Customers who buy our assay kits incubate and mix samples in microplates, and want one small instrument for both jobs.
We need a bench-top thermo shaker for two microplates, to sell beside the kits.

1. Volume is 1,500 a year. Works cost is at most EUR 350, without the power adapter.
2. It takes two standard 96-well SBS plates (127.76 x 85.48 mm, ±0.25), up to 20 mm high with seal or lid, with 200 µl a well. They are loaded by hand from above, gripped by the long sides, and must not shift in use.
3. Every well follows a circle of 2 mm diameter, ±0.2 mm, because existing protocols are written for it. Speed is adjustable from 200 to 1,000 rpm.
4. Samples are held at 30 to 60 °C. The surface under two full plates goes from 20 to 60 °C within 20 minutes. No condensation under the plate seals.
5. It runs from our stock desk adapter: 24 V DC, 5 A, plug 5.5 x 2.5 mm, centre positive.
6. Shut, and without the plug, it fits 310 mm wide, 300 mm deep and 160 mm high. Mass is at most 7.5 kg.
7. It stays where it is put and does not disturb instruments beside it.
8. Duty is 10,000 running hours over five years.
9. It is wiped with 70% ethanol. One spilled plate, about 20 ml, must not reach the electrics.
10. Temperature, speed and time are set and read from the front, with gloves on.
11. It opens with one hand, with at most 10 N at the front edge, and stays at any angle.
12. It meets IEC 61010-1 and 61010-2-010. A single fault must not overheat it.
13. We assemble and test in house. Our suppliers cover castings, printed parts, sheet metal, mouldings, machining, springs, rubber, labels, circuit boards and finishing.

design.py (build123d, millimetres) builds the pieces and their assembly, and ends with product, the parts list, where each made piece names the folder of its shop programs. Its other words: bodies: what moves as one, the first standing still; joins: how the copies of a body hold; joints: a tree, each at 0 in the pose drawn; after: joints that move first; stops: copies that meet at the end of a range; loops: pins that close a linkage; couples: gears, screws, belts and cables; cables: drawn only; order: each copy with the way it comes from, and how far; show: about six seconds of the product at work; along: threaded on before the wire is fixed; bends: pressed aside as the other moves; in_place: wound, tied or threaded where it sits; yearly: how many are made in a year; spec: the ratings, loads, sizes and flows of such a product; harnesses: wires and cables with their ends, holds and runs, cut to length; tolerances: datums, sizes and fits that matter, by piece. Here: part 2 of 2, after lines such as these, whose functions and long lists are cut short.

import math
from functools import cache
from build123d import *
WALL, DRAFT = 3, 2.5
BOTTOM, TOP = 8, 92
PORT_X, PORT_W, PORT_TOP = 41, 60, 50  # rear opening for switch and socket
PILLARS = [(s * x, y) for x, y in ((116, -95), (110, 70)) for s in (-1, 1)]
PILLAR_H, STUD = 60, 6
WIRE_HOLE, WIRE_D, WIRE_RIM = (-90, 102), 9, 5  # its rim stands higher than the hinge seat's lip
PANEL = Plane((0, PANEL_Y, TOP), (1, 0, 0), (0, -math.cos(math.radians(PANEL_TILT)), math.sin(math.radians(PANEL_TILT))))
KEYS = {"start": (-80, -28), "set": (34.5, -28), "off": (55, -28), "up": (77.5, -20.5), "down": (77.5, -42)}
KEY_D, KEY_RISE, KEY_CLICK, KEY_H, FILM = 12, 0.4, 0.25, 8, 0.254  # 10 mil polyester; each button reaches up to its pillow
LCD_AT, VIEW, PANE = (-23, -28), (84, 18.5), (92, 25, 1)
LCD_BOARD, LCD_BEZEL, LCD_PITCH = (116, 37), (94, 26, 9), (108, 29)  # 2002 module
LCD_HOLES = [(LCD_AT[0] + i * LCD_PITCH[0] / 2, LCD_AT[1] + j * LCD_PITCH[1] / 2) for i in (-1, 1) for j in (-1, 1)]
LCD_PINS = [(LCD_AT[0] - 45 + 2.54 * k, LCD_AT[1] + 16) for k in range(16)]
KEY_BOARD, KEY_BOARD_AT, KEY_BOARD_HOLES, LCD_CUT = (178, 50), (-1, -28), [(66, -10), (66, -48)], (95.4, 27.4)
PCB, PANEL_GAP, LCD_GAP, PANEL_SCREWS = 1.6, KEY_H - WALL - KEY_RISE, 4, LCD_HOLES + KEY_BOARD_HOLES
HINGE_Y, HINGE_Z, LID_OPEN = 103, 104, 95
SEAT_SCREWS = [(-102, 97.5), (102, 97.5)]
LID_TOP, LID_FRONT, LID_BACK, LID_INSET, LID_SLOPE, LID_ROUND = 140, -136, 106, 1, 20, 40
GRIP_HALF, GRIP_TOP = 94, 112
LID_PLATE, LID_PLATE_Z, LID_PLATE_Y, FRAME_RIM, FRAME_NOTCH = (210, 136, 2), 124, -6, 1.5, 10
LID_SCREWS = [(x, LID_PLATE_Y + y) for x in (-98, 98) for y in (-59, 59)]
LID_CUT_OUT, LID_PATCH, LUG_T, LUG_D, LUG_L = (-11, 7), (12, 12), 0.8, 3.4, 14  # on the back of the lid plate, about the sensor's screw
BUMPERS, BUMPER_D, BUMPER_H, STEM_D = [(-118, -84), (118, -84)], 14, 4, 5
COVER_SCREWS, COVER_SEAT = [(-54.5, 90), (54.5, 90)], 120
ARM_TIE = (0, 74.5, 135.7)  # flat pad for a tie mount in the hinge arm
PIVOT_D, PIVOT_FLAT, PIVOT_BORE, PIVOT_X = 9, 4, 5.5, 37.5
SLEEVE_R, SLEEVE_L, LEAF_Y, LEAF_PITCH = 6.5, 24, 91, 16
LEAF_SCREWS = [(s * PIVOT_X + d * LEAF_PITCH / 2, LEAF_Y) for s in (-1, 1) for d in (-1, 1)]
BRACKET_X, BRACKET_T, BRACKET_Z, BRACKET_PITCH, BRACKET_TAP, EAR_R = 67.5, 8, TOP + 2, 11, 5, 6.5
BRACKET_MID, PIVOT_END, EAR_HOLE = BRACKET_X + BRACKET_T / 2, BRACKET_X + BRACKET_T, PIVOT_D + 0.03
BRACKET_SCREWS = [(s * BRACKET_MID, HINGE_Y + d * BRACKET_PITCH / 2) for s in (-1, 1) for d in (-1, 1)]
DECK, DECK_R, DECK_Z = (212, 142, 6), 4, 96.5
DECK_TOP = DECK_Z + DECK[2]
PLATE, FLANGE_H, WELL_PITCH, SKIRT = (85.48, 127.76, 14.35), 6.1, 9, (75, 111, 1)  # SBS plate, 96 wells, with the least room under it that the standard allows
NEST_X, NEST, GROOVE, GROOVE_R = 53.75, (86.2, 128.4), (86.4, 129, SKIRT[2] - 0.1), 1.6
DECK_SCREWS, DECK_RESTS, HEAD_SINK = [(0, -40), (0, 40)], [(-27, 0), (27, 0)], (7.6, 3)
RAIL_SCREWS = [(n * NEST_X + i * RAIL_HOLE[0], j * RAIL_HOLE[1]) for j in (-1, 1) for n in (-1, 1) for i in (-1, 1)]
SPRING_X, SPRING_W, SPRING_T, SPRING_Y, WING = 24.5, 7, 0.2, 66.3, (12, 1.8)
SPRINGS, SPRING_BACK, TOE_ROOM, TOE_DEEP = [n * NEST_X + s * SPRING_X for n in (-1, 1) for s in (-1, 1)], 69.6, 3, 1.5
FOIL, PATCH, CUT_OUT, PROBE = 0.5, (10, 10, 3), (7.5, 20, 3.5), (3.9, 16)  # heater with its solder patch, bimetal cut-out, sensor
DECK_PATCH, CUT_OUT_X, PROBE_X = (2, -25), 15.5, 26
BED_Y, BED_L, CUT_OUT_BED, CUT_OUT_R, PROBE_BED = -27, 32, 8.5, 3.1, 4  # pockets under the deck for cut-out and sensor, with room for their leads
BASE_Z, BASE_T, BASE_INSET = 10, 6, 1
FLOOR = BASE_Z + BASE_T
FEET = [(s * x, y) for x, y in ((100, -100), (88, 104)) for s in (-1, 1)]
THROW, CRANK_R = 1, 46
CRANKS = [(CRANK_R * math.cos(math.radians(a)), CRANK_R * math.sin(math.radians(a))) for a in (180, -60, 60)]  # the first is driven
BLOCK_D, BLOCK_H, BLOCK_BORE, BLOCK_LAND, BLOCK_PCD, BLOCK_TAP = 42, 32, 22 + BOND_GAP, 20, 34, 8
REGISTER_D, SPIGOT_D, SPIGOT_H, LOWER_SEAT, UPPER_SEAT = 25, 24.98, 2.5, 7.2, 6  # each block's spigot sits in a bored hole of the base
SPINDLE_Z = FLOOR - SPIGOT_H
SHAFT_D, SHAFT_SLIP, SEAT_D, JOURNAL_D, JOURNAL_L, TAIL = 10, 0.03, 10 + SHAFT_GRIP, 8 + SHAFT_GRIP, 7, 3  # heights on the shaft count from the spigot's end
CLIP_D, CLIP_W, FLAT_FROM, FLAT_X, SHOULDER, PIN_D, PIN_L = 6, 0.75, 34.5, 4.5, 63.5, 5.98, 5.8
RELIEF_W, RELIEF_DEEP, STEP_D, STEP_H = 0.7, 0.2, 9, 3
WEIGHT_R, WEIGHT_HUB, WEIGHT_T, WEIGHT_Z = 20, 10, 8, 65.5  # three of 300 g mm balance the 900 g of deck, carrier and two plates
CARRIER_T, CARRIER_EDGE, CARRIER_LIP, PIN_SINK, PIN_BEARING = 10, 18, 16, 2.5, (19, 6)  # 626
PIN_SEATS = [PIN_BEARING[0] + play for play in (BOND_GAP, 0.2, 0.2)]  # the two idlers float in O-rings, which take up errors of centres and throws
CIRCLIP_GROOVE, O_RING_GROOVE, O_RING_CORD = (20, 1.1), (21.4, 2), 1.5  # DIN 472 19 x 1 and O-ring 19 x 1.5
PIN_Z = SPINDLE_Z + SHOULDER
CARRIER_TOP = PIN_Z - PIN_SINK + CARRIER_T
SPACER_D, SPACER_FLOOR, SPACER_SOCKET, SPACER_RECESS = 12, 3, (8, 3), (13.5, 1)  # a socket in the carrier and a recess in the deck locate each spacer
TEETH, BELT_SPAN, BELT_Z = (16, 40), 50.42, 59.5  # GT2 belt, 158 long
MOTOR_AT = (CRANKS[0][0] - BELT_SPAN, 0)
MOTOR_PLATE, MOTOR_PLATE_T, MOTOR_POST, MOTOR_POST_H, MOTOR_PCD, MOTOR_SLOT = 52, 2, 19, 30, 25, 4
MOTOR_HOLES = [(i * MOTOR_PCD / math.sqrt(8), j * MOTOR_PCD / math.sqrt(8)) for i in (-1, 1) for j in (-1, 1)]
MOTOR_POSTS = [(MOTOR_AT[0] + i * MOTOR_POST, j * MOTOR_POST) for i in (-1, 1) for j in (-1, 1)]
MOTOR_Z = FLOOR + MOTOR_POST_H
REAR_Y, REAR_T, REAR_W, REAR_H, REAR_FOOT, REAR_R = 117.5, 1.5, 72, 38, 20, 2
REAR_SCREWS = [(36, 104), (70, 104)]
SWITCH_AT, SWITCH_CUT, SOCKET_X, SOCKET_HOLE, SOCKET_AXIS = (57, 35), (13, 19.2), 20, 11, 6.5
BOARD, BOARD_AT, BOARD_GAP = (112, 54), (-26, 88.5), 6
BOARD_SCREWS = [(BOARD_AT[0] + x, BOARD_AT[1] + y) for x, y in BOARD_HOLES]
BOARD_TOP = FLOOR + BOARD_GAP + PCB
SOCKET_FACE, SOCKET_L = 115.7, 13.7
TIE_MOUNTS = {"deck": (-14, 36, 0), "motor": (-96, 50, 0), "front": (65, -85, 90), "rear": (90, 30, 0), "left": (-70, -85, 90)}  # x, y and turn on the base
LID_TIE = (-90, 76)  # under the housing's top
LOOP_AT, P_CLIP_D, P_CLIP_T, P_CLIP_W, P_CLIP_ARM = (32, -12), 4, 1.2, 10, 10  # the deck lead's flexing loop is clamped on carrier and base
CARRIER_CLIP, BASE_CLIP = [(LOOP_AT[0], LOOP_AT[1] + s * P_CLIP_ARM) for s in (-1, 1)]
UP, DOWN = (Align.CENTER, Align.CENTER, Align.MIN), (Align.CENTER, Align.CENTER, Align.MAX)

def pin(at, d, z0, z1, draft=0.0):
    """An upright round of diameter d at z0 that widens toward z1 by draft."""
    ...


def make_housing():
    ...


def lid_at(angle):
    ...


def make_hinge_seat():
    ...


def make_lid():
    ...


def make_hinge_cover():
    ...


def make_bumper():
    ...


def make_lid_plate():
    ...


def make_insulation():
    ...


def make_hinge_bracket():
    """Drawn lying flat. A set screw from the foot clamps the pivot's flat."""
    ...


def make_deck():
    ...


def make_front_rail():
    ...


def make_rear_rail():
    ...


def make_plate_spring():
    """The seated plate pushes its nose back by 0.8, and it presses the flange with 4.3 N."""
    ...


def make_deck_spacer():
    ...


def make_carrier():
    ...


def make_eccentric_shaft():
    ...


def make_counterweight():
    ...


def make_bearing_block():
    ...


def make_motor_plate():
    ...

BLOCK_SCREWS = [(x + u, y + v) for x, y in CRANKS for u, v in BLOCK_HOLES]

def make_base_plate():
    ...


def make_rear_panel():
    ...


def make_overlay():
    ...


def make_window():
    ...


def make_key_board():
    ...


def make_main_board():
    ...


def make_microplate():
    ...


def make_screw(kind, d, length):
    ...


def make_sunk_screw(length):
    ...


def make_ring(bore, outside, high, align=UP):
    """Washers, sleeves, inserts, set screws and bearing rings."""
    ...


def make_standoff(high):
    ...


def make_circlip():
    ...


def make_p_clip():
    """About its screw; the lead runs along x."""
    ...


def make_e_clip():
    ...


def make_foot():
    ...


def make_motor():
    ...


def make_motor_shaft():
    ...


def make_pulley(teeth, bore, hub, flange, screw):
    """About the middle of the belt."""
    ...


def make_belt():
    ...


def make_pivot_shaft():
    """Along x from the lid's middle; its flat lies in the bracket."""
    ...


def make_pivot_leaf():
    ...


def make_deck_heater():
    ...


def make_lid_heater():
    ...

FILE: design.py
def make_cut_out():
    with BuildPart() as case:
        Box(*CUT_OUT, align=UP)
        fillet(case.edges().filter_by(Axis.Y), 0.8)
    return case.part


def make_lid_sensor():
    with BuildPart() as lug:
        with BuildSketch(), Locations((0, 2)):
            SlotCenterToCenter(4, 5, rotation=90)
        extrude(amount=LUG_T)
        with BuildSketch(Plane.XZ.offset(-LUG_L)):
            Circle(LUG_D / 2, align=(Align.CENTER, Align.MIN))
        extrude(amount=LUG_L - 4.5)
        Hole(1.1)
    return lug.part


def make_display():
    with BuildPart() as display:
        Box(*LCD_BOARD, PCB, align=DOWN)
        Box(*LCD_BEZEL, align=UP)
        with Locations((0, 0, LCD_BEZEL[2])):
            Box(VIEW[0] + 2, VIEW[1] + 2, 2, align=DOWN, mode=Mode.SUBTRACT)
        with GridLocations(*LCD_PITCH, 2, 2):
            Hole(1.75)
        pins = [(x - LCD_AT[0], y - LCD_AT[1]) for x, y in LCD_PINS]
        with Locations(((pins[0][0] + pins[-1][0]) / 2, pins[0][1])):
            Box(2.54 * len(pins), 2.5, LCD_GAP, align=UP)
        with Locations(*pins):
            Box(0.64, 0.64, LCD_GAP + PCB + 1.4, align=UP)
    return display.part


def make_key_switch():
    with BuildPart() as switch:
        Box(6, 6, 3.5, align=UP)
        with GridLocations(4.5, 7.5, 2, 2):
            Box(0.7, 1.5, 0.3, align=UP)
        add(pin((0, 0), 3.7, 2.2, 3.5), mode=Mode.SUBTRACT)
    return switch.part


def make_power_switch():
    with BuildPart() as switch:  # the rocker tips along x
        Box(21, 15, 2, align=UP)
        fillet(switch.edges().filter_by(Axis.Z), 1)
        chamfer(switch.edges().group_by(Axis.Z)[-1], 0.5)
        Box(SWITCH_CUT[1] - 0.3, SWITCH_CUT[0] - 0.3, 12.5, align=DOWN)
        with BuildSketch(Plane.XZ):  # snap wedges
            Polygon((9.4, -0.8), (10.15, -2.9), (9.4, -8), align=None)
            mirror(about=Plane.YZ)
        extrude(amount=2.9, both=True)
        with Locations((0, 0, -4.6)):
            Box(16.9, 11.3, 7, align=UP, mode=Mode.SUBTRACT)
        with Locations((0, 0, 1)):
            Cylinder(0.65, 12.2, rotation=(90, 0, 0), mode=Mode.SUBTRACT)
        with Locations((0, 0, -12.5), (7, 0, -12.5)):
            Box(0.8, 4.8, 7.5, align=DOWN)
    return switch.part


def make_rocker():
    with BuildPart() as rocker:
        with BuildSketch(Plane.XZ):
            Circle(8.3)
            Polygon((0, 1.3), (-8.3, 2.8), (-8.3, -2), (8.3, -2), (8.3, 2.8), align=None, mode=Mode.INTERSECT)
        extrude(amount=5.5, both=True)
        Cylinder(0.6, 12.1, rotation=(90, 0, 0))
    return rocker.part


def make_socket():
    """From its mouth, on the board's top; the plug enters from +y."""
    with BuildPart() as socket:
        Box(9, 3.5, 11, align=(Align.CENTER, Align.MAX, Align.MIN))
        Box(9, SOCKET_L + 0.8, SOCKET_AXIS, align=(Align.CENTER, Align.MAX, Align.MIN))
        with Locations(Location((0, 0, SOCKET_AXIS), (90, 0, 0))):
            Cylinder(4.1, SOCKET_L + 0.8, align=UP)
            Cylinder(2.8, 9.5, align=UP, mode=Mode.SUBTRACT)
            with Locations((0, 0, 1)):
                Cylinder(1.225, 9, align=UP)
    return socket.part


def make_plug():
    """Along z from the socket's mouth."""
    with BuildPart() as plug:
        add([pin((0, 0), 5.5, -9.5, 1), pin((0, 0), 9, 1, 20), pin((0, 0), 9, 20, 33, -4)])
        add([pin((0, 0), 12, z, z + 1.2) - pin((0, 0), 6, z, z + 1.2) for z in (21, 24.5, 28)] + [pin((0, 0), 2.5, -9.5, 0)], mode=Mode.SUBTRACT)
    return plug.part


def make_tie_mount():
    with BuildPart() as mount:
        Box(12.5, 12.5, 1, align=UP)
        Box(7, 7, 3.5, align=UP)
        with Locations((0, 0, 1)):
            Box(8, 3.6, 1.5, align=UP, mode=Mode.SUBTRACT)
    return mount.part


FLIP = Rot(180, 0, 0)
LID = lid_at(LID_OPEN)
KEY_BOARD_Z = -WALL - PANEL_GAP - PCB
LCD_Z = KEY_BOARD_Z - LCD_GAP
WEIGHT_MID, HUB_Z = WEIGHT_Z + WEIGHT_T / 2, BELT_Z - 7.5
SWITCH = Plane((SWITCH_AT[0], REAR_Y, SWITCH_AT[1]), (0, 0, 1), (0, 1, 0)).location
PLUG_Z = BOARD_TOP + SOCKET_AXIS
PLATE_Y, PLATE_Z = (PLATE[1] - NEST[1]) / 2, DECK_TOP - GROOVE[2]
ORBIT = Pos(THROW, 0, 0)  # the pins point to +x, and the deck stands with them
UNDER_DECK, ON_LID_PLATE = ORBIT * Pos(0, 0, DECK_Z), LID * Pos(0, LID_PLATE_Y, LID_PLATE_Z + LID_PLATE[2])
BED_END = BED_Y - BED_L / 2 + 2  # where sensor and cut-out begin


def at(places, z, part, frame=Location(), turn=Location()):
    return [frame * Pos(x, y, z) * turn * part for x, y in places]


if __name__ == "__main__":
    front_rail, rear_rail, microplate, pivot_shaft, bracket = make_front_rail(), make_rear_rail(), make_microplate(), make_pivot_shaft(), make_hinge_bracket()
    p_clip, radial, on_panel, nests = make_p_clip(), Rot(0, 90, 0), PANEL.location, [(-NEST_X, 0), (NEST_X, 0)]
    assembly = Compound(children=[
        Pos(0, 0, BASE_Z) * make_base_plate(),  # Base plate-1
        *at(FEET, 0, make_foot()),  # Foot
        *at(FEET, BASE_Z - 2.8, make_screw("ISO7045", 4, 8), turn=FLIP),  # Foot screw
        *at(CRANKS, SPINDLE_Z, make_bearing_block()),  # Bearing block
        *at(BLOCK_SCREWS + PILLARS, BASE_Z, make_screw("ISO7045", 4, 12), turn=FLIP),  # Base screw with thread lock
        *at(CRANKS, SPINDLE_Z, make_ring(12.6, 22, 7)),  # Lower bearing outer ring
        *at(CRANKS, SPINDLE_Z, make_ring(8, 12.5, 7)),  # Lower bearing inner ring
        *at(CRANKS, SPINDLE_Z + BLOCK_H - UPPER_SEAT, make_ring(13.9, 22, 6)),  # Upper bearing outer ring
        *at(CRANKS, SPINDLE_Z + BLOCK_H - UPPER_SEAT, make_ring(10, 13.8, 6)),  # Upper bearing inner ring
        *at(CRANKS, SPINDLE_Z, make_eccentric_shaft()),  # Eccentric shaft
        *at(CRANKS, SPINDLE_Z - 0.72, make_e_clip()),  # E-clip
        *at(CRANKS, WEIGHT_Z, make_counterweight()),  # Counterweight
        *at(CRANKS, WEIGHT_MID, make_ring(0, 4, 5, DOWN), Pos(FLAT_X + 5, 0), radial),  # Set screw with thread lock
        Pos(CRANKS[0][0] + FLAT_X + 5, 0, HUB_Z) * radial * make_ring(0, 4, 5, DOWN),  # Set screw with thread lock-4
        Pos(CRANKS[0][0], (SHAFT_D - SHAFT_SLIP) / 2 + 5, HUB_Z) * Rot(-90, 0, 0) * make_ring(0, 4, 5, DOWN),  # Set screw with thread lock-5
        Pos(*CRANKS[0], BELT_Z) * make_pulley(TEETH[1], SHAFT_D, 20, 28, 4),  # Shaft pulley-1
        *at(MOTOR_POSTS, FLOOR, make_standoff(MOTOR_POST_H)),  # Motor post
        Pos(*MOTOR_AT, MOTOR_Z) * make_motor_plate(),  # Motor plate-1
        *at(MOTOR_POSTS, MOTOR_Z + MOTOR_PLATE_T, make_screw("ISO7045", 4, 8)),  # Post screw with thread lock
        Pos(*MOTOR_AT, MOTOR_Z) * make_motor(),  # Motor-1
        Pos(*MOTOR_AT, MOTOR_Z) * make_motor_shaft(),  # Motor shaft-1
        *at(MOTOR_HOLES, MOTOR_Z + MOTOR_PLATE_T, make_screw("ISO7045", 3, 6), Pos(*MOTOR_AT)),  # Motor screw with thread lock
        Pos(*MOTOR_AT, BELT_Z) * make_pulley(TEETH[0], 5, 13, 13, 3),  # Motor pulley-1
        Pos(MOTOR_AT[0] + 6, 0, HUB_Z) * radial * make_ring(0, 3, 4, DOWN),  # Motor set screw with thread lock-1
        Pos(MOTOR_AT[0], 6.5, HUB_Z) * Rot(-90, 0, 0) * make_ring(0, 3, 4, DOWN),  # Motor set screw with thread lock-2
        Pos(*MOTOR_AT, BELT_Z) * make_belt(),  # Belt-1
        ORBIT * Pos(0, 0, PIN_Z - PIN_SINK) * make_carrier(),  # Carrier-1
        *at(CRANKS, PIN_Z, make_ring(10.3, *PIN_BEARING), ORBIT),  # Pin bearing outer ring
        *at(CRANKS, PIN_Z, make_ring(6, 10.2, 6), ORBIT),  # Pin bearing inner ring
        *at(CRANKS[1:], PIN_Z + PIN_BEARING[1] / 2, Torus((PIN_BEARING[0] + O_RING_CORD) / 2, O_RING_CORD / 2), ORBIT),  # O-ring
        *at(CRANKS, PIN_Z - 1, make_circlip(), ORBIT),  # Circlip
        *at(CRANKS, PIN_Z + 6, make_ring(3.2, 9, 0.8), ORBIT),  # Pin washer
        *at(CRANKS, PIN_Z + 6.8, make_screw("ISO4762", 3, 8), ORBIT),  # Pin screw with thread lock
        *at(DECK_RESTS + DECK_SCREWS, CARRIER_TOP, make_deck_spacer(), ORBIT),  # Deck spacer
        *at(DECK_RESTS, CARRIER_TOP + SPACER_FLOOR, make_screw("ISO4762", 4, 12), ORBIT),  # Spacer screw with thread lock
        Pos(*BASE_CLIP, FLOOR) * Rot(0, 0, 180) * p_clip,  # P-clip-1
        ORBIT * Pos(*CARRIER_CLIP, CARRIER_TOP) * p_clip,  # P-clip-2
        Pos(*BASE_CLIP, FLOOR + 2 * P_CLIP_T) * make_screw("ISO7045", 4, 8),  # Clip screw with thread lock-1
        ORBIT * Pos(*CARRIER_CLIP, CARRIER_TOP + 2 * P_CLIP_T) * make_screw("ISO7045", 4, 8),  # Clip screw with thread lock-2
        UNDER_DECK * make_deck(),  # Deck-1
        UNDER_DECK * make_deck_heater(),  # Deck heater-1
        UNDER_DECK * Pos(CUT_OUT_X, BED_END + CUT_OUT[1] / 2) * make_cut_out(),  # Deck cut-out-1
        UNDER_DECK * Pos(PROBE_X, BED_END, PROBE_BED / 2) * Rot(-90, 0, 0) * make_ring(0, *PROBE),  # Deck sensor-1
        *at(DECK_SCREWS, DECK_TOP - HEAD_SINK[1], make_screw("ISO4762", 4, 25), ORBIT),  # Deck screw with thread lock
        *at(nests, DECK_TOP, front_rail, ORBIT, Rot(0, 0, 180)),  # Front rail
        *at(nests, DECK_TOP, rear_rail, ORBIT),  # Rear rail
        *at([(x, SPRING_Y) for x in SPRINGS], DECK_TOP, make_plate_spring(), ORBIT),  # Plate spring
        *at(RAIL_SCREWS, DECK_Z, make_sunk_screw(12), ORBIT, FLIP),  # Rail screw
        ORBIT * Pos(-NEST_X, PLATE_Y, PLATE_Z) * microplate,  # Microplate-1
        ORBIT * Pos(NEST_X, PLATE_Y, PLATE_Z) * microplate,  # Filled microplate-1
        Pos(PORT_X, REAR_Y, FLOOR) * make_rear_panel(),  # Rear panel-1
        *at(REAR_SCREWS, FLOOR + REAR_T, make_screw("ISO7045", 3, 6)),  # Rear screw
        SWITCH * make_power_switch(),  # Power switch-1
        SWITCH * Pos(0, 0, 1) * Rot(0, -10, 0) * make_rocker(),  # Rocker-1
        *at(BOARD_SCREWS, FLOOR, make_ring(3.2, 6, BOARD_GAP)),  # Board spacer
        Pos(*BOARD_AT, FLOOR + BOARD_GAP) * make_main_board(),  # Main board-1
        *at(BOARD_SCREWS, BOARD_TOP, make_screw("ISO7045", 3, 12)),  # Board screw
        Pos(SOCKET_X, SOCKET_FACE, BOARD_TOP) * make_socket(),  # Power socket-1
        Pos(SOCKET_X, SOCKET_FACE, PLUG_Z) * Rot(-90, 0, 0) * make_plug(),  # Power plug-1
        *[Pos(x, y, FLOOR) * Rot(0, 0, turn) * make_tie_mount() for x, y, turn in TIE_MOUNTS.values()],  # Tie mount
        Pos(*LID_TIE, TOP - WALL) * FLIP * make_tie_mount(),  # Tie mount-6
        Location() * make_housing(),  # Housing-1
        *at(PILLARS, FLOOR + PILLAR_H, make_ring(4, 5, 8, DOWN), turn=FLIP),  # Pillar insert
        *at(PILLARS, FLOOR + PILLAR_H, make_standoff(PILLAR_H), turn=FLIP),  # Pillar
        on_panel * Pos(*LCD_AT, -PANE[2]) * make_window(),  # Window-1
        on_panel * make_overlay(),  # Overlay-1
        *at(LCD_HOLES, LCD_Z - PCB, make_screw("TAPPING", 2.9, 13), on_panel, FLIP),  # Panel screw
        *at(KEY_BOARD_HOLES, KEY_BOARD_Z, make_screw("TAPPING", 2.9, 8), on_panel, FLIP),  # Key board screw
        *at(LCD_HOLES, LCD_Z, make_ring(3.2, 7, LCD_GAP), on_panel),  # Panel spacer
        on_panel * Pos(0, 0, KEY_BOARD_Z) * make_key_board(),  # Key board-1
        *at(KEYS.values(), KEY_BOARD_Z + PCB, make_key_switch(), on_panel),  # Key switch
        *at(KEYS.values(), KEY_RISE, make_ring(0, 3.5, KEY_H - 2.7, DOWN), on_panel),  # Key button
        on_panel * Pos(*LCD_AT, LCD_Z) * make_display(),  # Display-1
        on_panel * Pos(*LCD_AT, LCD_Z + LCD_BEZEL[2]) * Box(VIEW[0] + 2, VIEW[1] + 2, 2, align=DOWN),  # Display screen-1
        *[Plane.YZ * Pos(HINGE_Y, BRACKET_Z, x) * bracket for x in (-PIVOT_END, BRACKET_X)],  # Hinge bracket
        Pos(-BRACKET_MID, HINGE_Y, HINGE_Z - PIVOT_FLAT - 5) * FLIP * make_ring(0, 4, 5, DOWN),  # Set screw with thread lock-6
        Pos(BRACKET_MID, HINGE_Y, HINGE_Z - PIVOT_FLAT - 5) * FLIP * make_ring(0, 4, 5, DOWN),  # Set screw with thread lock-7
        *at(BRACKET_SCREWS, TOP - WALL - 0.8, make_ring(3.2, 9, 0.8)),  # Bracket washer
        *at(BRACKET_SCREWS, TOP - WALL - 0.8, make_screw("ISO7045", 3, 10), turn=FLIP),  # Bracket screw
        Location() * make_hinge_seat(),  # Hinge seat-1
        *at(SEAT_SCREWS, TOP - WALL, make_screw("TAPPING", 2.9, 13), turn=FLIP),  # Seat screw
        *[Pos(0, HINGE_Y, HINGE_Z) * Rot(0, 0, 90 - 90 * s) * pivot_shaft for s in (-1, 1)],  # Pivot shaft
        *at([(-PIVOT_X, HINGE_Y), (PIVOT_X, HINGE_Y)], HINGE_Z, make_pivot_leaf(), LID),  # Pivot leaf
        LID * make_lid(),  # Lid-1
        *at(LEAF_SCREWS, HINGE_Z + SLEEVE_R, make_ring(3, 4, 6, DOWN), LID, FLIP),  # Insert
        *at(LID_SCREWS, LID_PLATE_Z + LID_PLATE[2], make_ring(3, 4, 6, DOWN), LID, FLIP),  # Insert
        *at(LEAF_SCREWS, HINGE_Z + SLEEVE_R - 2, make_screw("ISO7045", 3, 8), LID, FLIP),  # Hinge screw
        LID * Pos(0, LID_PLATE_Y, LID_PLATE_Z) * make_lid_plate(),  # Lid plate-1
        ON_LID_PLATE * make_lid_heater(),  # Lid heater-1
        ON_LID_PLATE * Pos(*LID_CUT_OUT) * make_cut_out(),  # Lid cut-out-1
        ON_LID_PLATE * make_lid_sensor(),  # Lid sensor-1
        ON_LID_PLATE * Pos(0, 0, LUG_T) * make_screw("ISO7045", 2, 3),  # Sensor screw-1
        ON_LID_PLATE * Pos(0, 0, FOIL) * make_insulation(),  # Insulation-1
        *at(LID_SCREWS, LID_PLATE_Z, make_sunk_screw(8), LID, FLIP),  # Lid screw
        *at(BUMPERS, TOP, make_bumper(), LID),  # Bumper
        LID * Pos(ARM_TIE) * FLIP * make_tie_mount(),  # Tie mount-7
        LID * make_hinge_cover(),  # Hinge cover-1
        *at(COVER_SCREWS, COVER_SEAT - 2, make_screw("TAPPING", 2.2, 9.5), LID, FLIP),  # Cover screw
    ])


def c(name, *numbers):
    return [f"{name}-{k}" for k in numbers or (1,)]


def upto(name, last, first=1):
    return c(name, *range(first, last + 1))


def put(copies, way=(0, 0, 1), travel=100):
    return {"put": copies, "from": list(way), "travel": travel}


def place(frame, *point):
    return list((frame * Pos(*point)).position)


def made(folder, material, finish, **more):
    return {"folder": folder, "material": material, "finish": finish, **more}


def unit(name, material, finish, grams, *threads, **more):
    return {"bought": name, "material": material, "finish": finish, "grams": grams, **({"threads": list(threads)} if threads else {}), **more}


def thread(male, d, pitch, start, end):
    return {"male": male, "d": d, "pitch": pitch, "from": list(start), "to": list(end)}


def hub_threads(d, pitch, bore, rim):
    return [thread(False, d, pitch, (i * bore, j * bore, -7.5), (i * rim, j * rim, -7.5)) for i, j in ((1, 0), (0, 1))]


def standoff(high):
    return unit(f"hexagon standoff M4 x {high} + {STUD}, male-female, 7 across flats, brass", "brass", "brass", high / 3,
                thread(True, 4, 0.7, (0, 0, 0), (0, 0, -STUD)), thread(False, 4, 0.7, (0, 0, high), (0, 0, high - 10)))


def rings(name, k):
    return c(f"{name} bearing outer ring", k) + c(f"{name} bearing inner ring", k)


def spindle(k):
    return {"group": f"spindle {k}", "steps": [
        put(c("Eccentric shaft", k)), put(rings("Upper", k), UNDER), put(c("Bearing block", k), UNDER), put(rings("Lower", k), UNDER, 20), put(c("E-clip", k), (-1, 0, 0), 30),
        *([put(c("Shaft pulley")), put(c("Set screw with thread lock", 4), (1, 0, 0), 20), put(c("Set screw with thread lock", 5), (0, 1, 0), 20)] if k == 1 else []),
        put(c("Counterweight", k)), put(c("Set screw with thread lock", k), (1, 0, 0), 20)]}


def hinge(name, on, moves, point, axis=(0, 0, 1), **more):
    return {"name": name, "type": "hinge", "on": on, "moves": moves, "at": list(point), "axis": list(axis), **more}


def slide(name, on, moves, point, axis, travel, **more):
    return {"name": name, "type": "slide", "on": on, "moves": moves, "at": list(point), "axis": list(axis), "range": [0, travel], **more}


def main(ref):
    return {"board": "Main board-1", "ref": ref}


def tie(name):
    x, y, turn = TIE_MOUNTS[name]
    return {"tie": f"Tie mount-{list(TIE_MOUNTS).index(name) + 1}", "at": [x, y, FLOOR + 5.2], "along": [1, 0, 0] if turn else [0, 1, 0]}


def leads(on, by, frame, point, pitch):
    """Two wires that leave a part along +y of its frame."""
    return {"on": on, "by": by, "at": place(frame, *point), "out": list(frame.y_axis.direction), "row": [1, 0, 0], "pitch": pitch}


def wires(far, *rows):
    """Pin for pin from the main board's plug: net, wire, amps."""
    return [[net, f"main.{k}", f"{far}.{k}", wire, amps] for k, (net, wire, amps) in enumerate(rows, 1)]


def heater_wires(near, name, gauge, amps):
    """The supply runs through the cut-out to the heater; the sensor has a pair of its own."""
    return [[f"{name}_24V", f"{near}.1", "cut-out.1", f"{gauge} silicone red", amps], [f"{name}_LINK", "cut-out.2", "heater.1", f"{gauge} silicone red", amps],
            [f"{name}_HEAT", f"{near}.2", "heater.2", f"{gauge} silicone blue", amps],
            [f"{name}_NTC", f"{near}.3", "sensor.1", "AWG26 silicone white", 0.001], ["GND", f"{near}.4", "sensor.2", "AWG26 silicone black", 0.001]]


def act(name, joint, grip, point, by, curve, hold="Housing-1"):
    return {"act": name, "joint": joint, "from": curve[0][0], "to": curve[-1][0], "grip": grip, "at": list(point), "hold": hold, "by": by, "curve": curve, "source": "worked"}


UNDER, OUT, IN = (0, 0, -1), tuple(PANEL.z_dir), tuple(-PANEL.z_dir)
LID_FACE = (0, -math.sin(math.radians(LID_OPEN)), -math.cos(math.radians(LID_OPEN)))  # the way that the open lid's inside looks
LID_ALONG = (0, math.cos(math.radians(LID_OPEN)), -math.sin(math.radians(LID_OPEN)))  # along the open lid, toward the hinge
MOTOR = "brushless motor 42 x 28, 24 V 10 W, 3000 rpm, with driver, PWM input and tacho output"
PIVOT = "hollow-shaft friction hinge 9 mm, 0.6 N m"
ROCKER = "snap-in rocker switch KCD1, 21 x 15, on-off, 10 A, 3 N"
TACT = f"SMD tact switch 6 x 6, {KEY_H} high, 1.6 N"
LCD = "character LCD module 2002, 20 x 2, 116 x 37, one row of 16 pins, 5 V, blue backlight"
WHITE = "#f1f0ec plastic"
PLATES = c("Microplate") + c("Filled microplate")
LID_LIP, LID_PUSH = place(LID, 0, -126.3, GRIP_TOP), place(LID, 0, -85, LID_TOP)
LID_DRAG = [["Pivot leaf-1", "Pivot shaft-1"], ["Pivot leaf-2", "Pivot shaft-2"], "bought friction hinges"]
PLATE_GRIP, PLATE_DRAG = (THROW - NEST_X, PLATE_Y, PLATE_Z + 12), [[spring, PLATES[0]] for spring in upto("Plate spring", 2)]
LOOP_FOOT, LOOP_HEAD = [place(frame, *LOOP_AT, z + P_CLIP_T + P_CLIP_D / 2) for frame, z in ((Location(), FLOOR), (ORBIT, CARRIER_TOP))]
DECK_PLUG = {"by": "Micro-Fit 2x2", "at": place(ORBIT, 10, LOOP_AT[1], CARRIER_TOP + 3.6), "row": [0, 1, 0]}  # a latched pair that rides on the carrier

product = {
    "name": "Two-plate microplate thermo shaker",
    "yearly": 1500,
    "pieces": {
        "Housing": made("housing", "ABS V0", WHITE),
        "Hinge seat": made("hinge_seat", "ABS V0", WHITE),
        "Lid": made("lid", "PC-ABS V0", WHITE),
        "Hinge cover": made("hinge_cover", "PC-ABS V0", WHITE),
        "Bumper": made("bumper", "silicone", "#e4e2d4 rubber"),
        "Lid plate": made("lid_plate", "aluminium 5052-H32", "#141416 anodised"),
        "Insulation": made("insulation", "foam", "grey foam"),
        "Hinge bracket": made("hinge_bracket", "mild steel S235", "zinc steel"),
        "Deck": made("deck", "aluminium 6061-T6", "#141416 anodised"),
        "Front rail": made("front_rail", "PBT-GF30", WHITE),
        "Rear rail": made("rear_rail", "PBT-GF30", WHITE),
        "Plate spring": made("plate_spring", "stainless spring steel 301", "stainless steel", flexible=True),
        "Deck spacer": made("deck_spacer", "PPS-GF40", "black plastic"),
        "Carrier": made("carrier", "aluminium 6061-T6", "aluminium"),
        "Eccentric shaft": made("eccentric_shaft", "steel C45", "blackened steel"),
        "Counterweight": made("counterweight", "mild steel S235", "zinc steel"),
        "Bearing block": made("bearing_block", "aluminium 6061-T6", "aluminium"),
        "Motor plate": made("motor_plate", "mild steel S235", "zinc steel"),
        "Base plate": made("base_plate", "mild steel S235", "black paint"),
        "Rear panel": made("rear_panel", "steel DC01", "black paint"),
        "Overlay": made("overlay", "PET", "#2f5cc0 plastic", flexible=True),
        "Window": made("window", "PC", "clear"),
        "Key board": made("key_board", "FR4", "green"),
        "Main board": made("main_board", "FR4", "green"),
        "Microplate": unit("96-well microplate, SBS", "PS", "#e4e4ea translucent plastic", 48, prop=True),
        "Filled microplate": unit("96-well microplate, SBS, with 200 ul a well", "PS", "#52c48c translucent plastic", 67, prop=True),
        "Motor": unit(MOTOR, "steel", "zinc steel", 150, *[thread(False, 3, 0.5, (*p, 0), (*p, -6)) for p in MOTOR_HOLES]),
        "Motor shaft": unit(MOTOR, "steel", "steel", 6),
        "Motor pulley": unit("GT2 pulley for two set screws, 16 teeth, bore 5", "aluminium 6061", "aluminium", 3.3, *hub_threads(3, 0.5, 2.5, 6.5)),
        "Shaft pulley": unit("GT2 pulley for two set screws, 40 teeth, bore 10", "aluminium 6061", "aluminium", 14, *hub_threads(4, 0.7, 5, 10)),
        "Belt": unit("timing belt round-tooth 2 mm, 6 wide, endless, 158 long, 79 teeth", "rubber", "black rubber", 1.2, flexible=True),
        "Pivot shaft": unit(PIVOT, "stainless steel 420", "stainless steel", 13),
        "Pivot leaf": unit(PIVOT, "spring steel", "zinc steel", 14),
        "Deck heater": unit("self-adhesive foil heater 196 x 116, 24 V 60 W", "polyimide", "amber", 18),
        "Lid heater": unit("self-adhesive foil heater 186 x 112, 24 V 40 W", "polyimide", "amber", 17),
        "Deck cut-out": unit("bimetal thermal cut-out KSD9700 with leads, opens at 80 C, 5 A", "steel", "zinc steel", 2),
        "Lid cut-out": unit("bimetal thermal cut-out KSD9700 with leads, opens at 90 C, 5 A", "steel", "zinc steel", 2),
        "Deck sensor": unit("NTC thermistor 10k with leads, in a copper sleeve 3.9 x 16", "copper", "nickel", 1),
        "Lid sensor": unit("NTC thermistor 10k with leads, in a ring lug for M2", "copper", "nickel", 0.6),
        "P-clip": unit("nylon P-clip 4 mm, 10 wide, M4, black", "pa6", "black plastic", 0.55, flexible=True),
        "Circlip": unit("bore circlip DIN 472 19 x 1, groove 20 x 1.1", "spring steel", "blackened spring steel", 0.8, flexible=True),
        "O-ring": {"bought": "ORING 19x1.5", "material": "rubber NBR"},
        "Display": unit(LCD, "glass-filled epoxy board", "black", 28),  # its pin header is a separate standard strip
        "Display screen": unit(LCD, "glass", "blue, lit", 18),
        "Key switch": unit(TACT, "pa6", "black plastic", 0.25),
        "Key button": unit(TACT, "pom", "grey plastic", 0.06),
        "Power switch": unit(ROCKER, "pa66", "black plastic", 3),
        "Rocker": unit(ROCKER, "pa66", "black plastic", 1),
        "Power socket": unit("board-mounted DC jack DC-005 for a 5.5 x 2.5 plug, 24 V 5 A", "pbt", "black plastic", 1.8),
        "Power plug": unit("DC barrel plug 5.5 x 2.5 on the lead of the 24 V 5 A desk adapter", "PVC", "black plastic", 6),
        "Foot": unit("screw-on instrument foot, rubber with steel washer, 20 across, 10 high, for M4", "rubber", "black rubber", 3.4),
        "Tie mount": unit("self-adhesive cable tie mount 12.5 x 12.5", "pa66", "white plastic", 0.4),
        "Motor post": standoff(MOTOR_POST_H),
        "Pillar": standoff(PILLAR_H),
        "Board spacer": unit("aluminium round spacer M3 x 6, plain, outside 6", "aluminium 6061", "aluminium", 0.33),
        "Panel spacer": unit("spacer sleeve M3 x 4, nylon", "pa66", "white plastic", 0.14),
        **{name: unit("large washer ISO 7093 M3 x 9", "steel", "zinc steel", 0.35) for name in ("Pin washer", "Bracket washer")},
        "Rail screw": unit("countersunk thread-forming screw for plastics 3 x 12", "stainless steel", "stainless steel", 0.6, thread(True, 3, -1.3, (0, 0, -1.5), (0, 0, -12))),
        "Lid screw": unit("countersunk cross-recess screw ISO 7046 M3 x 8", "steel", "blackened steel", 0.45, thread(True, 3, 0.5, (0, 0, -1.5), (0, 0, -8))),
        "Deck screw with thread lock": {"bought": "ISO4762 M4x25", "finish": "stainless steel"},
        # Balls, cage and shields are drawn as part of the outer ring
        **{f"{name} bearing {ring} ring": {"bought": f"BEARING {size}"} for name, size in (("Lower", 608), ("Upper", 6900), ("Pin", 626)) for ring in ("outer", "inner")},
        **{name: {"bought": size} for name, size in {
            "Foot screw": "ISO7045 M4x8", "Post screw with thread lock": "ISO7045 M4x8", "Base screw with thread lock": "ISO7045 M4x12",
            "Motor screw with thread lock": "ISO7045 M3x6", "Rear screw": "ISO7045 M3x6", "Hinge screw": "ISO7045 M3x8", "Board screw": "ISO7045 M3x12",
            "Spacer screw with thread lock": "ISO4762 M4x12", "Pin screw with thread lock": "ISO4762 M3x8", "Panel screw": "TAPPING 2.9x13", "Key board screw": "TAPPING 2.9x8",
            "Clip screw with thread lock": "ISO7045 M4x8", "Bracket screw": "ISO7045 M3x10", "Sensor screw": "ISO7045 M2x3",
            "Seat screw": "TAPPING 2.9x13", "Cover screw": "TAPPING 2.2x9.5", "Set screw with thread lock": "ISO4026 M4x5",
            "Motor set screw with thread lock": "ISO4026 M3x4", "E-clip": "DIN6799 6", "Insert": "INSERT M3x6", "Pillar insert": "INSERT M4x8"}.items()},
    },
    "bodies": {
        "frame": c("Base plate"),
        "lid": c("Lid") + c("Lid plate") + c("Lid heater") + c("Insulation") + c("Hinge cover") + upto("Bumper", 2) + upto("Pivot leaf", 2) + upto("Lid screw", 4) + upto("Cover screw", 2)
        + upto("Insert", 8) + upto("Hinge screw", 4) + c("Tie mount", 7) + c("Lid cut-out") + c("Lid sensor") + c("Sensor screw"),
        "rotor": c("Motor shaft") + c("Motor pulley") + c("Motor set screw with thread lock", 1, 2),
        **{f"crank {k}": [f"{name}-{k}" for name in ("Eccentric shaft", "Counterweight", "Set screw with thread lock", "E-clip", "Lower bearing inner ring",
                                                     "Upper bearing inner ring", "Pin bearing inner ring", "Pin washer", "Pin screw with thread lock")]
           + (c("Shaft pulley") + c("Set screw with thread lock", 4, 5) if k == 1 else []) for k in (1, 2, 3)},
        "platform": c("Carrier") + c("Deck") + c("Deck heater") + upto("Pin bearing outer ring", 3) + upto("Deck spacer", 4) + upto("Spacer screw with thread lock", 2)
        + upto("Deck screw with thread lock", 2) + upto("Front rail", 2) + upto("Rear rail", 2) + upto("Plate spring", 4) + upto("Rail screw", 8)
        + upto("O-ring", 2) + upto("Circlip", 3) + c("P-clip", 2) + c("Clip screw with thread lock", 2) + c("Deck cut-out") + c("Deck sensor"),
        "left plate": PLATES[:1],
        "right plate": PLATES[1:],
        "rocker": c("Rocker"),
        "plug": c("Power plug"),
        **{f"{name} button": c("Key button", k) for k, name in enumerate(KEYS, 1)},
    },

    "joins": [
        # The glue is anaerobic retaining compound
        *[[f"{name} bearing outer ring-{k}", f"Bearing block-{k}", "glue"] for k in (1, 2, 3) for name in ("Lower", "Upper")], ["Pin bearing outer ring-1", "Carrier-1", "glue"],
        *[[f"{name} bearing inner ring-{k}", f"Eccentric shaft-{k}", "press"] for k in (1, 2, 3) for name in ("Lower", "Upper")],
        # The knurled inserts are melted in with a hot tip, not pressed cold
        *[[insert, "Housing-1", "press"] for insert in upto("Pillar insert", 4)],
        *[[part, "Lid-1", "press"] for part in upto("Insert", 8) + upto("Bumper", 2)],
        *[[part, "Key board-1", "solder"] for part in upto("Key switch", 5) + c("Display")],
        ["Power socket-1", "Main board-1", "solder"], ["Power switch-1", "Rear panel-1", "snap"],
        # Bedded in heat-conducting epoxy
        ["Deck sensor-1", "Deck-1", "glue"], ["Deck cut-out-1", "Deck-1", "glue"], ["Lid cut-out-1", "Lid plate-1", "glue"],
        # All that follow are stuck on with acrylic transfer adhesive
        *[[mount, "Base plate-1", "glue"] for mount in upto("Tie mount", len(TIE_MOUNTS))],
        ["Tie mount-6", "Housing-1", "glue"], ["Tie mount-7", "Lid-1", "glue"], ["Window-1", "Housing-1", "glue"], ["Overlay-1", "Housing-1", "glue"],
        ["Deck heater-1", "Deck-1", "glue"], ["Lid heater-1", "Lid plate-1", "glue"], ["Insulation-1", "Lid heater-1", "glue"],
    ],
    "joints": [
        hinge("lid", "frame", "lid", (0, HINGE_Y, HINGE_Z), (1, 0, 0), range=[0, LID_OPEN], after={"left plate": 0, "right plate": 0}, holds_by=["Pivot leaf-1", "Pivot shaft-1"]),
        hinge("motor", "frame", "rotor", (*MOTOR_AT, BELT_Z)),
        *[hinge(f"crank {k}", "frame", f"crank {k}", (x, y, SPINDLE_Z + BLOCK_H)) for k, (x, y) in enumerate(CRANKS, 1)],
        hinge("orbit", "crank 1", "platform", (CRANKS[0][0] + THROW, 0, PIN_Z + 3)),
        # A plate is lifted out with the lid open; till then two springs clamp it against the front rail
        *[slide(f"{side} plate", "platform", f"{side} plate", (s * NEST_X + THROW, 0, PLATE_Z), (0, 0, 1), 25, loose=True) for side, s in (("left", -1), ("right", 1))],
        hinge("power", "frame", "rocker", place(SWITCH, 0, 0, 1), (1, 0, 0), range=[0, 20], holds_by=["Rocker-1", "Power switch-1"]),
        slide("plug", "frame", "plug", (SOCKET_X, SOCKET_FACE, PLUG_Z), (0, 1, 0), 14, loose=True),  # the socket's contact spring grips it
        # Each key's dome springs it back, and the overlay's pillow gives with it
        *[slide(f"{name} key", "frame", f"{name} button", place(PANEL.location, x, y, 0), IN, KEY_CLICK) for name, (x, y) in KEYS.items()],
    ],
    "stops": [{"joint": "lid", "at": 0, "between": ["Lid-1", "Hinge seat-1"]}, {"joint": "lid", "at": LID_OPEN, "between": ["Bumper-1", "Housing-1"]}],
    "loops": [{"between": ["platform", f"crank {k}"], "at": [x + THROW, y, PIN_Z + 3], "axis": [0, 0, 1]} for k, (x, y) in enumerate(CRANKS[1:], 2)],
    "couples": [{"follows": "crank 1", "drive": "motor", "between": ["Shaft pulley-1", "Motor pulley-1"], "belt": "Belt-1"}],
    "bends": [[f"Plate spring-{k}", PLATES[k > 2]] for k in (1, 2, 3, 4)],
    "harnesses": [
        {"name": "Switch", "after": "Board screw-4",
         "ends": {"main": main("J2"), "switch": {"on": "Power switch-1", "by": "spade 4.8", "at": place(SWITCH, 3.5, 0, -14), "out": [0, -1, 0], "row": [0, 0, 1], "pitch": 7}},
         "runs": [["switch", 70, [52, 78, 44], [34, 76, 56], "main"]], "wires": wires("switch", ("FUSED", "AWG18 red", 4.7), ("SWITCHED", "AWG18 orange", 4.7))},
        {"name": "Motor", "after": "Board screw-4",
         "ends": {"main": main("J5"), "motor": {"on": "Motor-1", "by": "JST XH 4", "at": [MOTOR_AT[0], 24, MOTOR_Z - 18], "out": [0, 1, 0], "row": [1, 0, 0]}},
         "holds": {"tie": tie("motor")}, "runs": [["motor", 27, "tie", 75, [-92, 68, 32], [-74, 72, 48], "main"]],
         "wires": wires("motor", ("MOTOR_24V", "AWG24 red", 0.45), ("GND", "AWG24 black", 0.45), ("PWM", "AWG26 blue", 0.005), ("TACHO", "AWG26 yellow", 0.005))},
        {"name": "Deck", "after": "Board screw-4", "ends": {"main": main("J3"), "deck": {**DECK_PLUG, "on": "Carrier-1", "out": [1, 0, 0]}},
         "holds": {"tie": tie("deck"), "base": {"by": "P-clip-1", "at": LOOP_FOOT, "along": [1, 0, 0]}, "carrier": {"by": "P-clip-2", "at": LOOP_HEAD, "along": [1, 0, 0]}},
         "runs": [["deck", 14, "carrier"], {"cover": "sleeve", "via": ["carrier", 106, [71, LOOP_AT[1], 54], "base"]},
                  ["base", 72, [4, -8, 21], [-13, 14, 21], "tie", 72, [-16, 54, 34], [-19, 63, 54], "main"]],
         "wires": wires("deck", ("DECK_24V", "AWG22 silicone flex red", 2.5), ("DECK_HEAT", "AWG22 silicone flex blue", 2.5),
                        ("DECK_NTC", "AWG26 silicone flex white", 0.001), ("GND", "AWG26 silicone flex black", 0.001))},
        # Its slack lies in one turn on the carrier, and lets the deck be lifted for plugging
        {"name": "Deck tail", "after": "Deck heater-1",
         "ends": {"plug": {**DECK_PLUG, "on": "Carrier-1", "out": [-1, 0, 0], "mates": "Deck.deck"},
                  "heater": leads("Deck heater-1", "solder", UNDER_DECK, (DECK_PATCH[0], DECK_PATCH[1] + PATCH[1] / 2, -2), 4),
                  "cut-out": leads("Deck cut-out-1", "lead", UNDER_DECK, (CUT_OUT_X, BED_END + CUT_OUT[1], CUT_OUT[2] / 2), 2),
                  "sensor": leads("Deck sensor-1", "lead", UNDER_DECK, (PROBE_X, BED_END + PROBE[1], PROBE_BED / 2), 1.2)},
         "holds": {"fork": {"by": "glue", "on": "Deck heater-1", "at": place(UNDER_DECK, 14, 4, -2.4), "along": [0, 1, 0]}},
         "runs": [["plug", 90, [-15, 0, 88], [-12, 20, 88], [2, 28, 89], [14, 20, 92], "fork"], ["fork", 28, "heater"], ["fork", 29, "cut-out"], ["fork", 36, "sensor"]],
         "wires": heater_wires("plug", "DECK", "AWG22", 2.5)},
        # Panel and lid leads are long enough for the top to lie on its left side beside the base
        {"name": "Panel", "after": "Board screw-4", "ends": {"main": main("J6"), "keys": {"board": "Key board-1", "ref": "J1"}},
         "holds": {"left": tie("left"), "front": tie("front"), "rear": tie("rear")},
         "runs": [{"cover": "sleeve", "via": ["keys", 230, [44, -98, 34], [20, -102, 19], [-20, -120, 19], [-70, -118, 19], [-94, -102, 19], "left"]},
                  ["left", 138, "front", 138, [88, -76, 19], [93, -30, 19], "rear", 130, [74, 58, 28], [30, 66, 48], [10, 69, 52], "main"]],
         "wires": wires("keys", *[(net, f"AWG26 {colour}", 0.05) for net, colour in (("+5V", "red"), ("GND", "black"), ("SDA", "blue"), ("SCL", "yellow"), ("KEY", "white"))])},
        # Threaded through the left pivot while the hinge seat is open below; in the housing it hangs in a drip loop beside the board
        {"name": "Lid", "after": "Set screw with thread lock-7",
         "ends": {"main": {**main("J4"), "fitted_in_place": True},
                  "heater": leads("Lid heater-1", "solder", ON_LID_PLATE, (LID_PATCH[0], LID_PATCH[1] + PATCH[1] / 2, 2), 4),
                  "cut-out": leads("Lid cut-out-1", "lead", ON_LID_PLATE, (LID_CUT_OUT[0], LID_CUT_OUT[1] + CUT_OUT[1] / 2, CUT_OUT[2] / 2), 2),
                  "sensor": leads("Lid sensor-1", "lead", ON_LID_PLATE, (0, LUG_L, LUG_D / 2), 1.2)},
         "holds": {"fork": {"by": "glue", "on": "Lid heater-1", "at": place(ON_LID_PLATE, 0, 44, 2.2), "along": list(LID_ALONG), "after": "Sensor screw-1"},
                   "arm": {"tie": "Tie mount-7", "at": place(LID * Pos(ARM_TIE), 0, 0, -5.2), "along": list(LID_ALONG)},
                   "tie": {"tie": "Tie mount-6", "at": [*LID_TIE, TOP - WALL - 5.2], "along": [0, 1, 0], "after": "Seat screw-2"}},
         "runs": [["heater", 31, "fork"], ["cut-out", 31, "fork"], ["sensor", 31, "fork"], ["fork", 38, "arm"],
                  {"cover": "sleeve", "via": ["arm", 172, place(LID, 0, 88, 124), place(LID, -2, 98, 110), *[[x, HINGE_Y, HINGE_Z] for x in (-16, -30, -PIVOT_END)],
                                              [-86, HINGE_Y, HINGE_Z - 2], [*WIRE_HOLE, TOP], [-90, 96, 81], "tie"]},
                  {"cover": "sleeve", "via": ["tie", 215, [-92, 56, 72], [-99, 60, 50], [-100, 82, 28], [-95, 104, 28], [-86, 106, 50], [-64, 96, 66], [-46, 78, 58], "main"]}],
         "wires": heater_wires("main", "LID", "AWG24", 1.7)},
        # The lead goes on to the desk adapter, which is left out
        {"name": "Adapter lead", "after": "Power plug-1",
         "ends": {"plug": {"on": "Power socket-1", "drawn": "Power plug-1", "by": "barrel", "at": [SOCKET_X, SOCKET_FACE + 33, PLUG_Z], "out": [0, 1, 0]},
                  "adapter": {"by": "open", "at": [SOCKET_X, 240, 2], "out": [0, -1, 0]}},
         "runs": [["plug", 100, "adapter"]], "cables": [{"kind": "2x0.75 DC lead", "d": 4, "from": "plug", "to": "adapter", "amps": 4.7}]},
    ],
    "order": [
        put(c("Base plate")), put(upto("Foot", 4), UNDER, 20), put(upto("Foot screw", 4), UNDER, 20), put(upto("Tie mount", len(TIE_MOUNTS))),
        *[step for k in (1, 2, 3) for step in (spindle(k), put([f"@spindle {k}"]))], put(upto("Base screw with thread lock", 9), UNDER, 30),
        put(upto("Motor post", 4)),
        {"group": "motor", "steps": [put(c("Motor plate")), put(c("Motor") + c("Motor shaft"), UNDER, 40), put(upto("Motor screw with thread lock", 4)), put(c("Motor pulley")),
                                     put(c("Motor set screw with thread lock"), (1, 0, 0), 30), put(c("Motor set screw with thread lock", 2), (0, 1, 0), 30)]},
        # The endless belt is laid over both pulleys with the motor slid in; the motor is then drawn back and its screws tightened
        put(["@motor"]), put(upto("Post screw with thread lock", 4)), {"put": c("Belt"), "in_place": "wound"},
        {"group": "carrier", "steps": [put(c("Carrier")), put(upto("O-ring", 2), UNDER, 20), *[put(rings("Pin", k), UNDER, 20) for k in (1, 2, 3)], put(upto("Circlip", 3), UNDER, 20),
                                       put(upto("Deck spacer", 2)), put(upto("Spacer screw with thread lock", 2))]},
        put(["@carrier"]), put(upto("Pin washer", 3)), put(upto("Pin screw with thread lock", 3)),
        {"group": "rear", "steps": [put(c("Rear panel")), put(c("Power switch") + c("Rocker"), (0, 1, 0), 30)]}, put(["@rear"]), put(upto("Rear screw", 2)),
        put(upto("Board spacer", 4)), {"group": "main board", "steps": [put(c("Main board")), put(c("Power socket"))]}, put(["@main board"]), put(upto("Board screw", 4)),
        put(upto("P-clip", 2), (1, 0, 0)), put(upto("Clip screw with thread lock", 2), travel=20),
        {"group": "top", "steps": [
            put(c("Housing")), put(upto("Pillar insert", 4), UNDER), put(c("Tie mount", 6), UNDER),
            # The display is soldered to the key board on the bench, over its four spacers
            {"group": "keys", "steps": [put(c("Key board")), *[put(c("Key switch", k) + c("Key button", k), OUT, 20) for k in range(1, 6)],
                                        put(upto("Panel spacer", 4), IN, 20), put(c("Display") + c("Display screen"), IN, 30)]},
            {"put": ["@keys"], "path": [[20 * v for v in IN], [0, 0, -100]]}, put(upto("Panel screw", 4) + upto("Key board screw", 2), IN, 20),
            put(c("Window"), OUT, 40), put(c("Overlay"), OUT, 40), put(upto("Pillar", 4), UNDER),
            {"group": "lid", "steps": [
                put(c("Lid")), put(upto("Insert", 8), LID_FACE, 60), put(upto("Bumper", 2), LID_FACE, 30), put(c("Tie mount", 7), LID_FACE, 60),
                {"group": "lid heater", "steps": [put(c(name), [-v for v in LID_FACE], 20) for name in ("Lid plate", "Lid heater", "Lid cut-out", "Lid sensor", "Sensor screw", "Insulation")]},
                put(["@lid heater"], LID_FACE, 60), put(upto("Lid screw", 4), LID_FACE, 60), put(c("Hinge seat"), UNDER),
                *[{"put": c("Pivot shaft", k) + c("Pivot leaf", k), "path": [[s * 17, 0, 0], [0, -40, 4]]} for k, s in ((1, 1), (2, -1))], put(upto("Hinge screw", 4), LID_FACE, 60),
                *[{"put": c("Hinge bracket", k), "path": [[s * (BRACKET_T + 0.3), 0, 0], [0, 0, -40]]} for k, s in ((1, -1), (2, 1))], put(c("Set screw with thread lock", 6, 7), UNDER, 30),
                put(c("Hinge cover"), (0, -1, 0.4), 60), put(upto("Cover screw", 2), LID_FACE, 60)]},
            put(["@lid"]), put(upto("Bracket washer", 4), UNDER), put(upto("Bracket screw", 4) + upto("Seat screw", 2), UNDER)]},
        put(["@top"], travel=120), put(upto("Base screw with thread lock", 13, 10), UNDER, 30), put(upto("Deck spacer", 4, 3), travel=40),
        {"group": "deck", "steps": [
            put(c("Deck")), put(c("Deck sensor") + c("Deck cut-out"), UNDER, 20), put(c("Deck heater"), UNDER, 20),
            put(upto("Plate spring", 4), travel=20), put(upto("Front rail", 2) + upto("Rear rail", 2), travel=20), put(upto("Rail screw", 8), UNDER, 20)]},
        put(["@deck"], travel=45), put(upto("Deck screw with thread lock", 2), travel=40), put(PLATES, travel=40), put(c("Power plug"), (0, 1, 0), 30),
    ],
    "tolerances": {
        "Eccentric shaft": {  # ground seats, and equal throws
            "general": "ISO 2768-mK", "datums": [[-SEAT_D / 2, 0, BLOCK_H - 3], [THROW - (PIN_D + STEP_D) / 4, 0, SHOULDER]],
            "features": [{"at": [-JOURNAL_D / 2, 0, JOURNAL_L / 2], "size": "js5", "ra": 0.4}, {"at": [-SEAT_D / 2, 0, BLOCK_H - 3], "size": "js5", "ra": 0.4},
                         {"at": [THROW - PIN_D / 2, 0, SHOULDER + PIN_L / 2], "size": "js7", "position": 0.03}]},
        "Base plate": {  # the cranks' centres match the carrier's
            "general": "ISO 2768-mK", "datums": [[0, 0, BASE_T]], "features": [{"at": [x, y, BASE_T / 2], "size": "H7", "position": 0.04} for x, y in CRANKS]},
        "Carrier": {
            "general": "ISO 2768-mK", "datums": [[0, 0, 0]], "features": [{"at": [x, y, PIN_SINK + 1], "d": d, "size": "JS7", "position": 0.04} for (x, y), d in zip(CRANKS, PIN_SEATS)]}},
    "show": [{"move": {"power": 20}, "seconds": 0.3}, {"light": True, "seconds": 0.5}, {"move": {"start key": KEY_CLICK}, "seconds": 0.2}, {"move": {"start key": 0}, "seconds": 0.2},
             {"move": {"motor": 5400}, "seconds": 3, "steady": True}, {"move": {"lid": LID_OPEN}, "seconds": 2}],
    "spec": {
        "size": [280, None, None], "grams": 6500, "volts": 24, "watts": 120, "rpm": 1200, "hot": {"Deck heater-1": 72, "Lid heater-1": 75},
        "mates": [["Deck-1", "SBS nest"]], "meets": ["water", "ethanol"], "range_c": [4, 70],
        "work": [{"drive": "motor", "by": "motor", "out": "crank 1", "travel": 360 * TEETH[0] / TEETH[1], "newtons": 30, "rated": 32}],
        "acts": [
            act("plug in", "plug", "Power plug-1", (SOCKET_X, SOCKET_FACE + 14, PLUG_Z), ["contact spring of the bought socket"], [[14, 0], [9.5, 0], [7, 9], [5, 6], [0.5, 6], [0, 12]]),
            act("switch on", "power", "Rocker-1", place(SWITCH, 6.5, 0, 4.4), ["toggle spring of the bought switch"], [[0, 1], [8, 3], [12, -1], [19, -1], [20, 3]]),
            act("open lid", "lid", "Lid-1", LID_LIP, LID_DRAG, [[LID_OPEN, 7.8], [60, 7], [30, 5.8], [2, 4.6], [0, 7]]),
            act("plate in nest", "left plate", PLATES[0], PLATE_GRIP, PLATE_DRAG, [[25, 0], [3.7, 0], [2, 8.4], [1.4, 4.6], [0, 4.6]]),
            act("shut lid", "lid", "Lid-1", LID_PUSH, LID_DRAG, [[0, 7], [30, 5.5], [60, 4.1], [LID_OPEN - 1, 3.3], [LID_OPEN, 7]]),
            # The finger presses the overlay's pillow, which lies on the button
            act("key press", "start key", "Key button-1", place(PANEL.location, *KEYS["start"], KEY_RISE), ["dome of the bought switch", "embossed overlay"],
                [[0, 0], [0.15, 2.8], [0.2, 2.6], [KEY_CLICK, 4]]),
            act("plate out of nest", "left plate", PLATES[0], PLATE_GRIP, PLATE_DRAG, [[0, 5.6], [1.4, 5.6], [3, 0.5], [25, 0.5]])],
    },
}
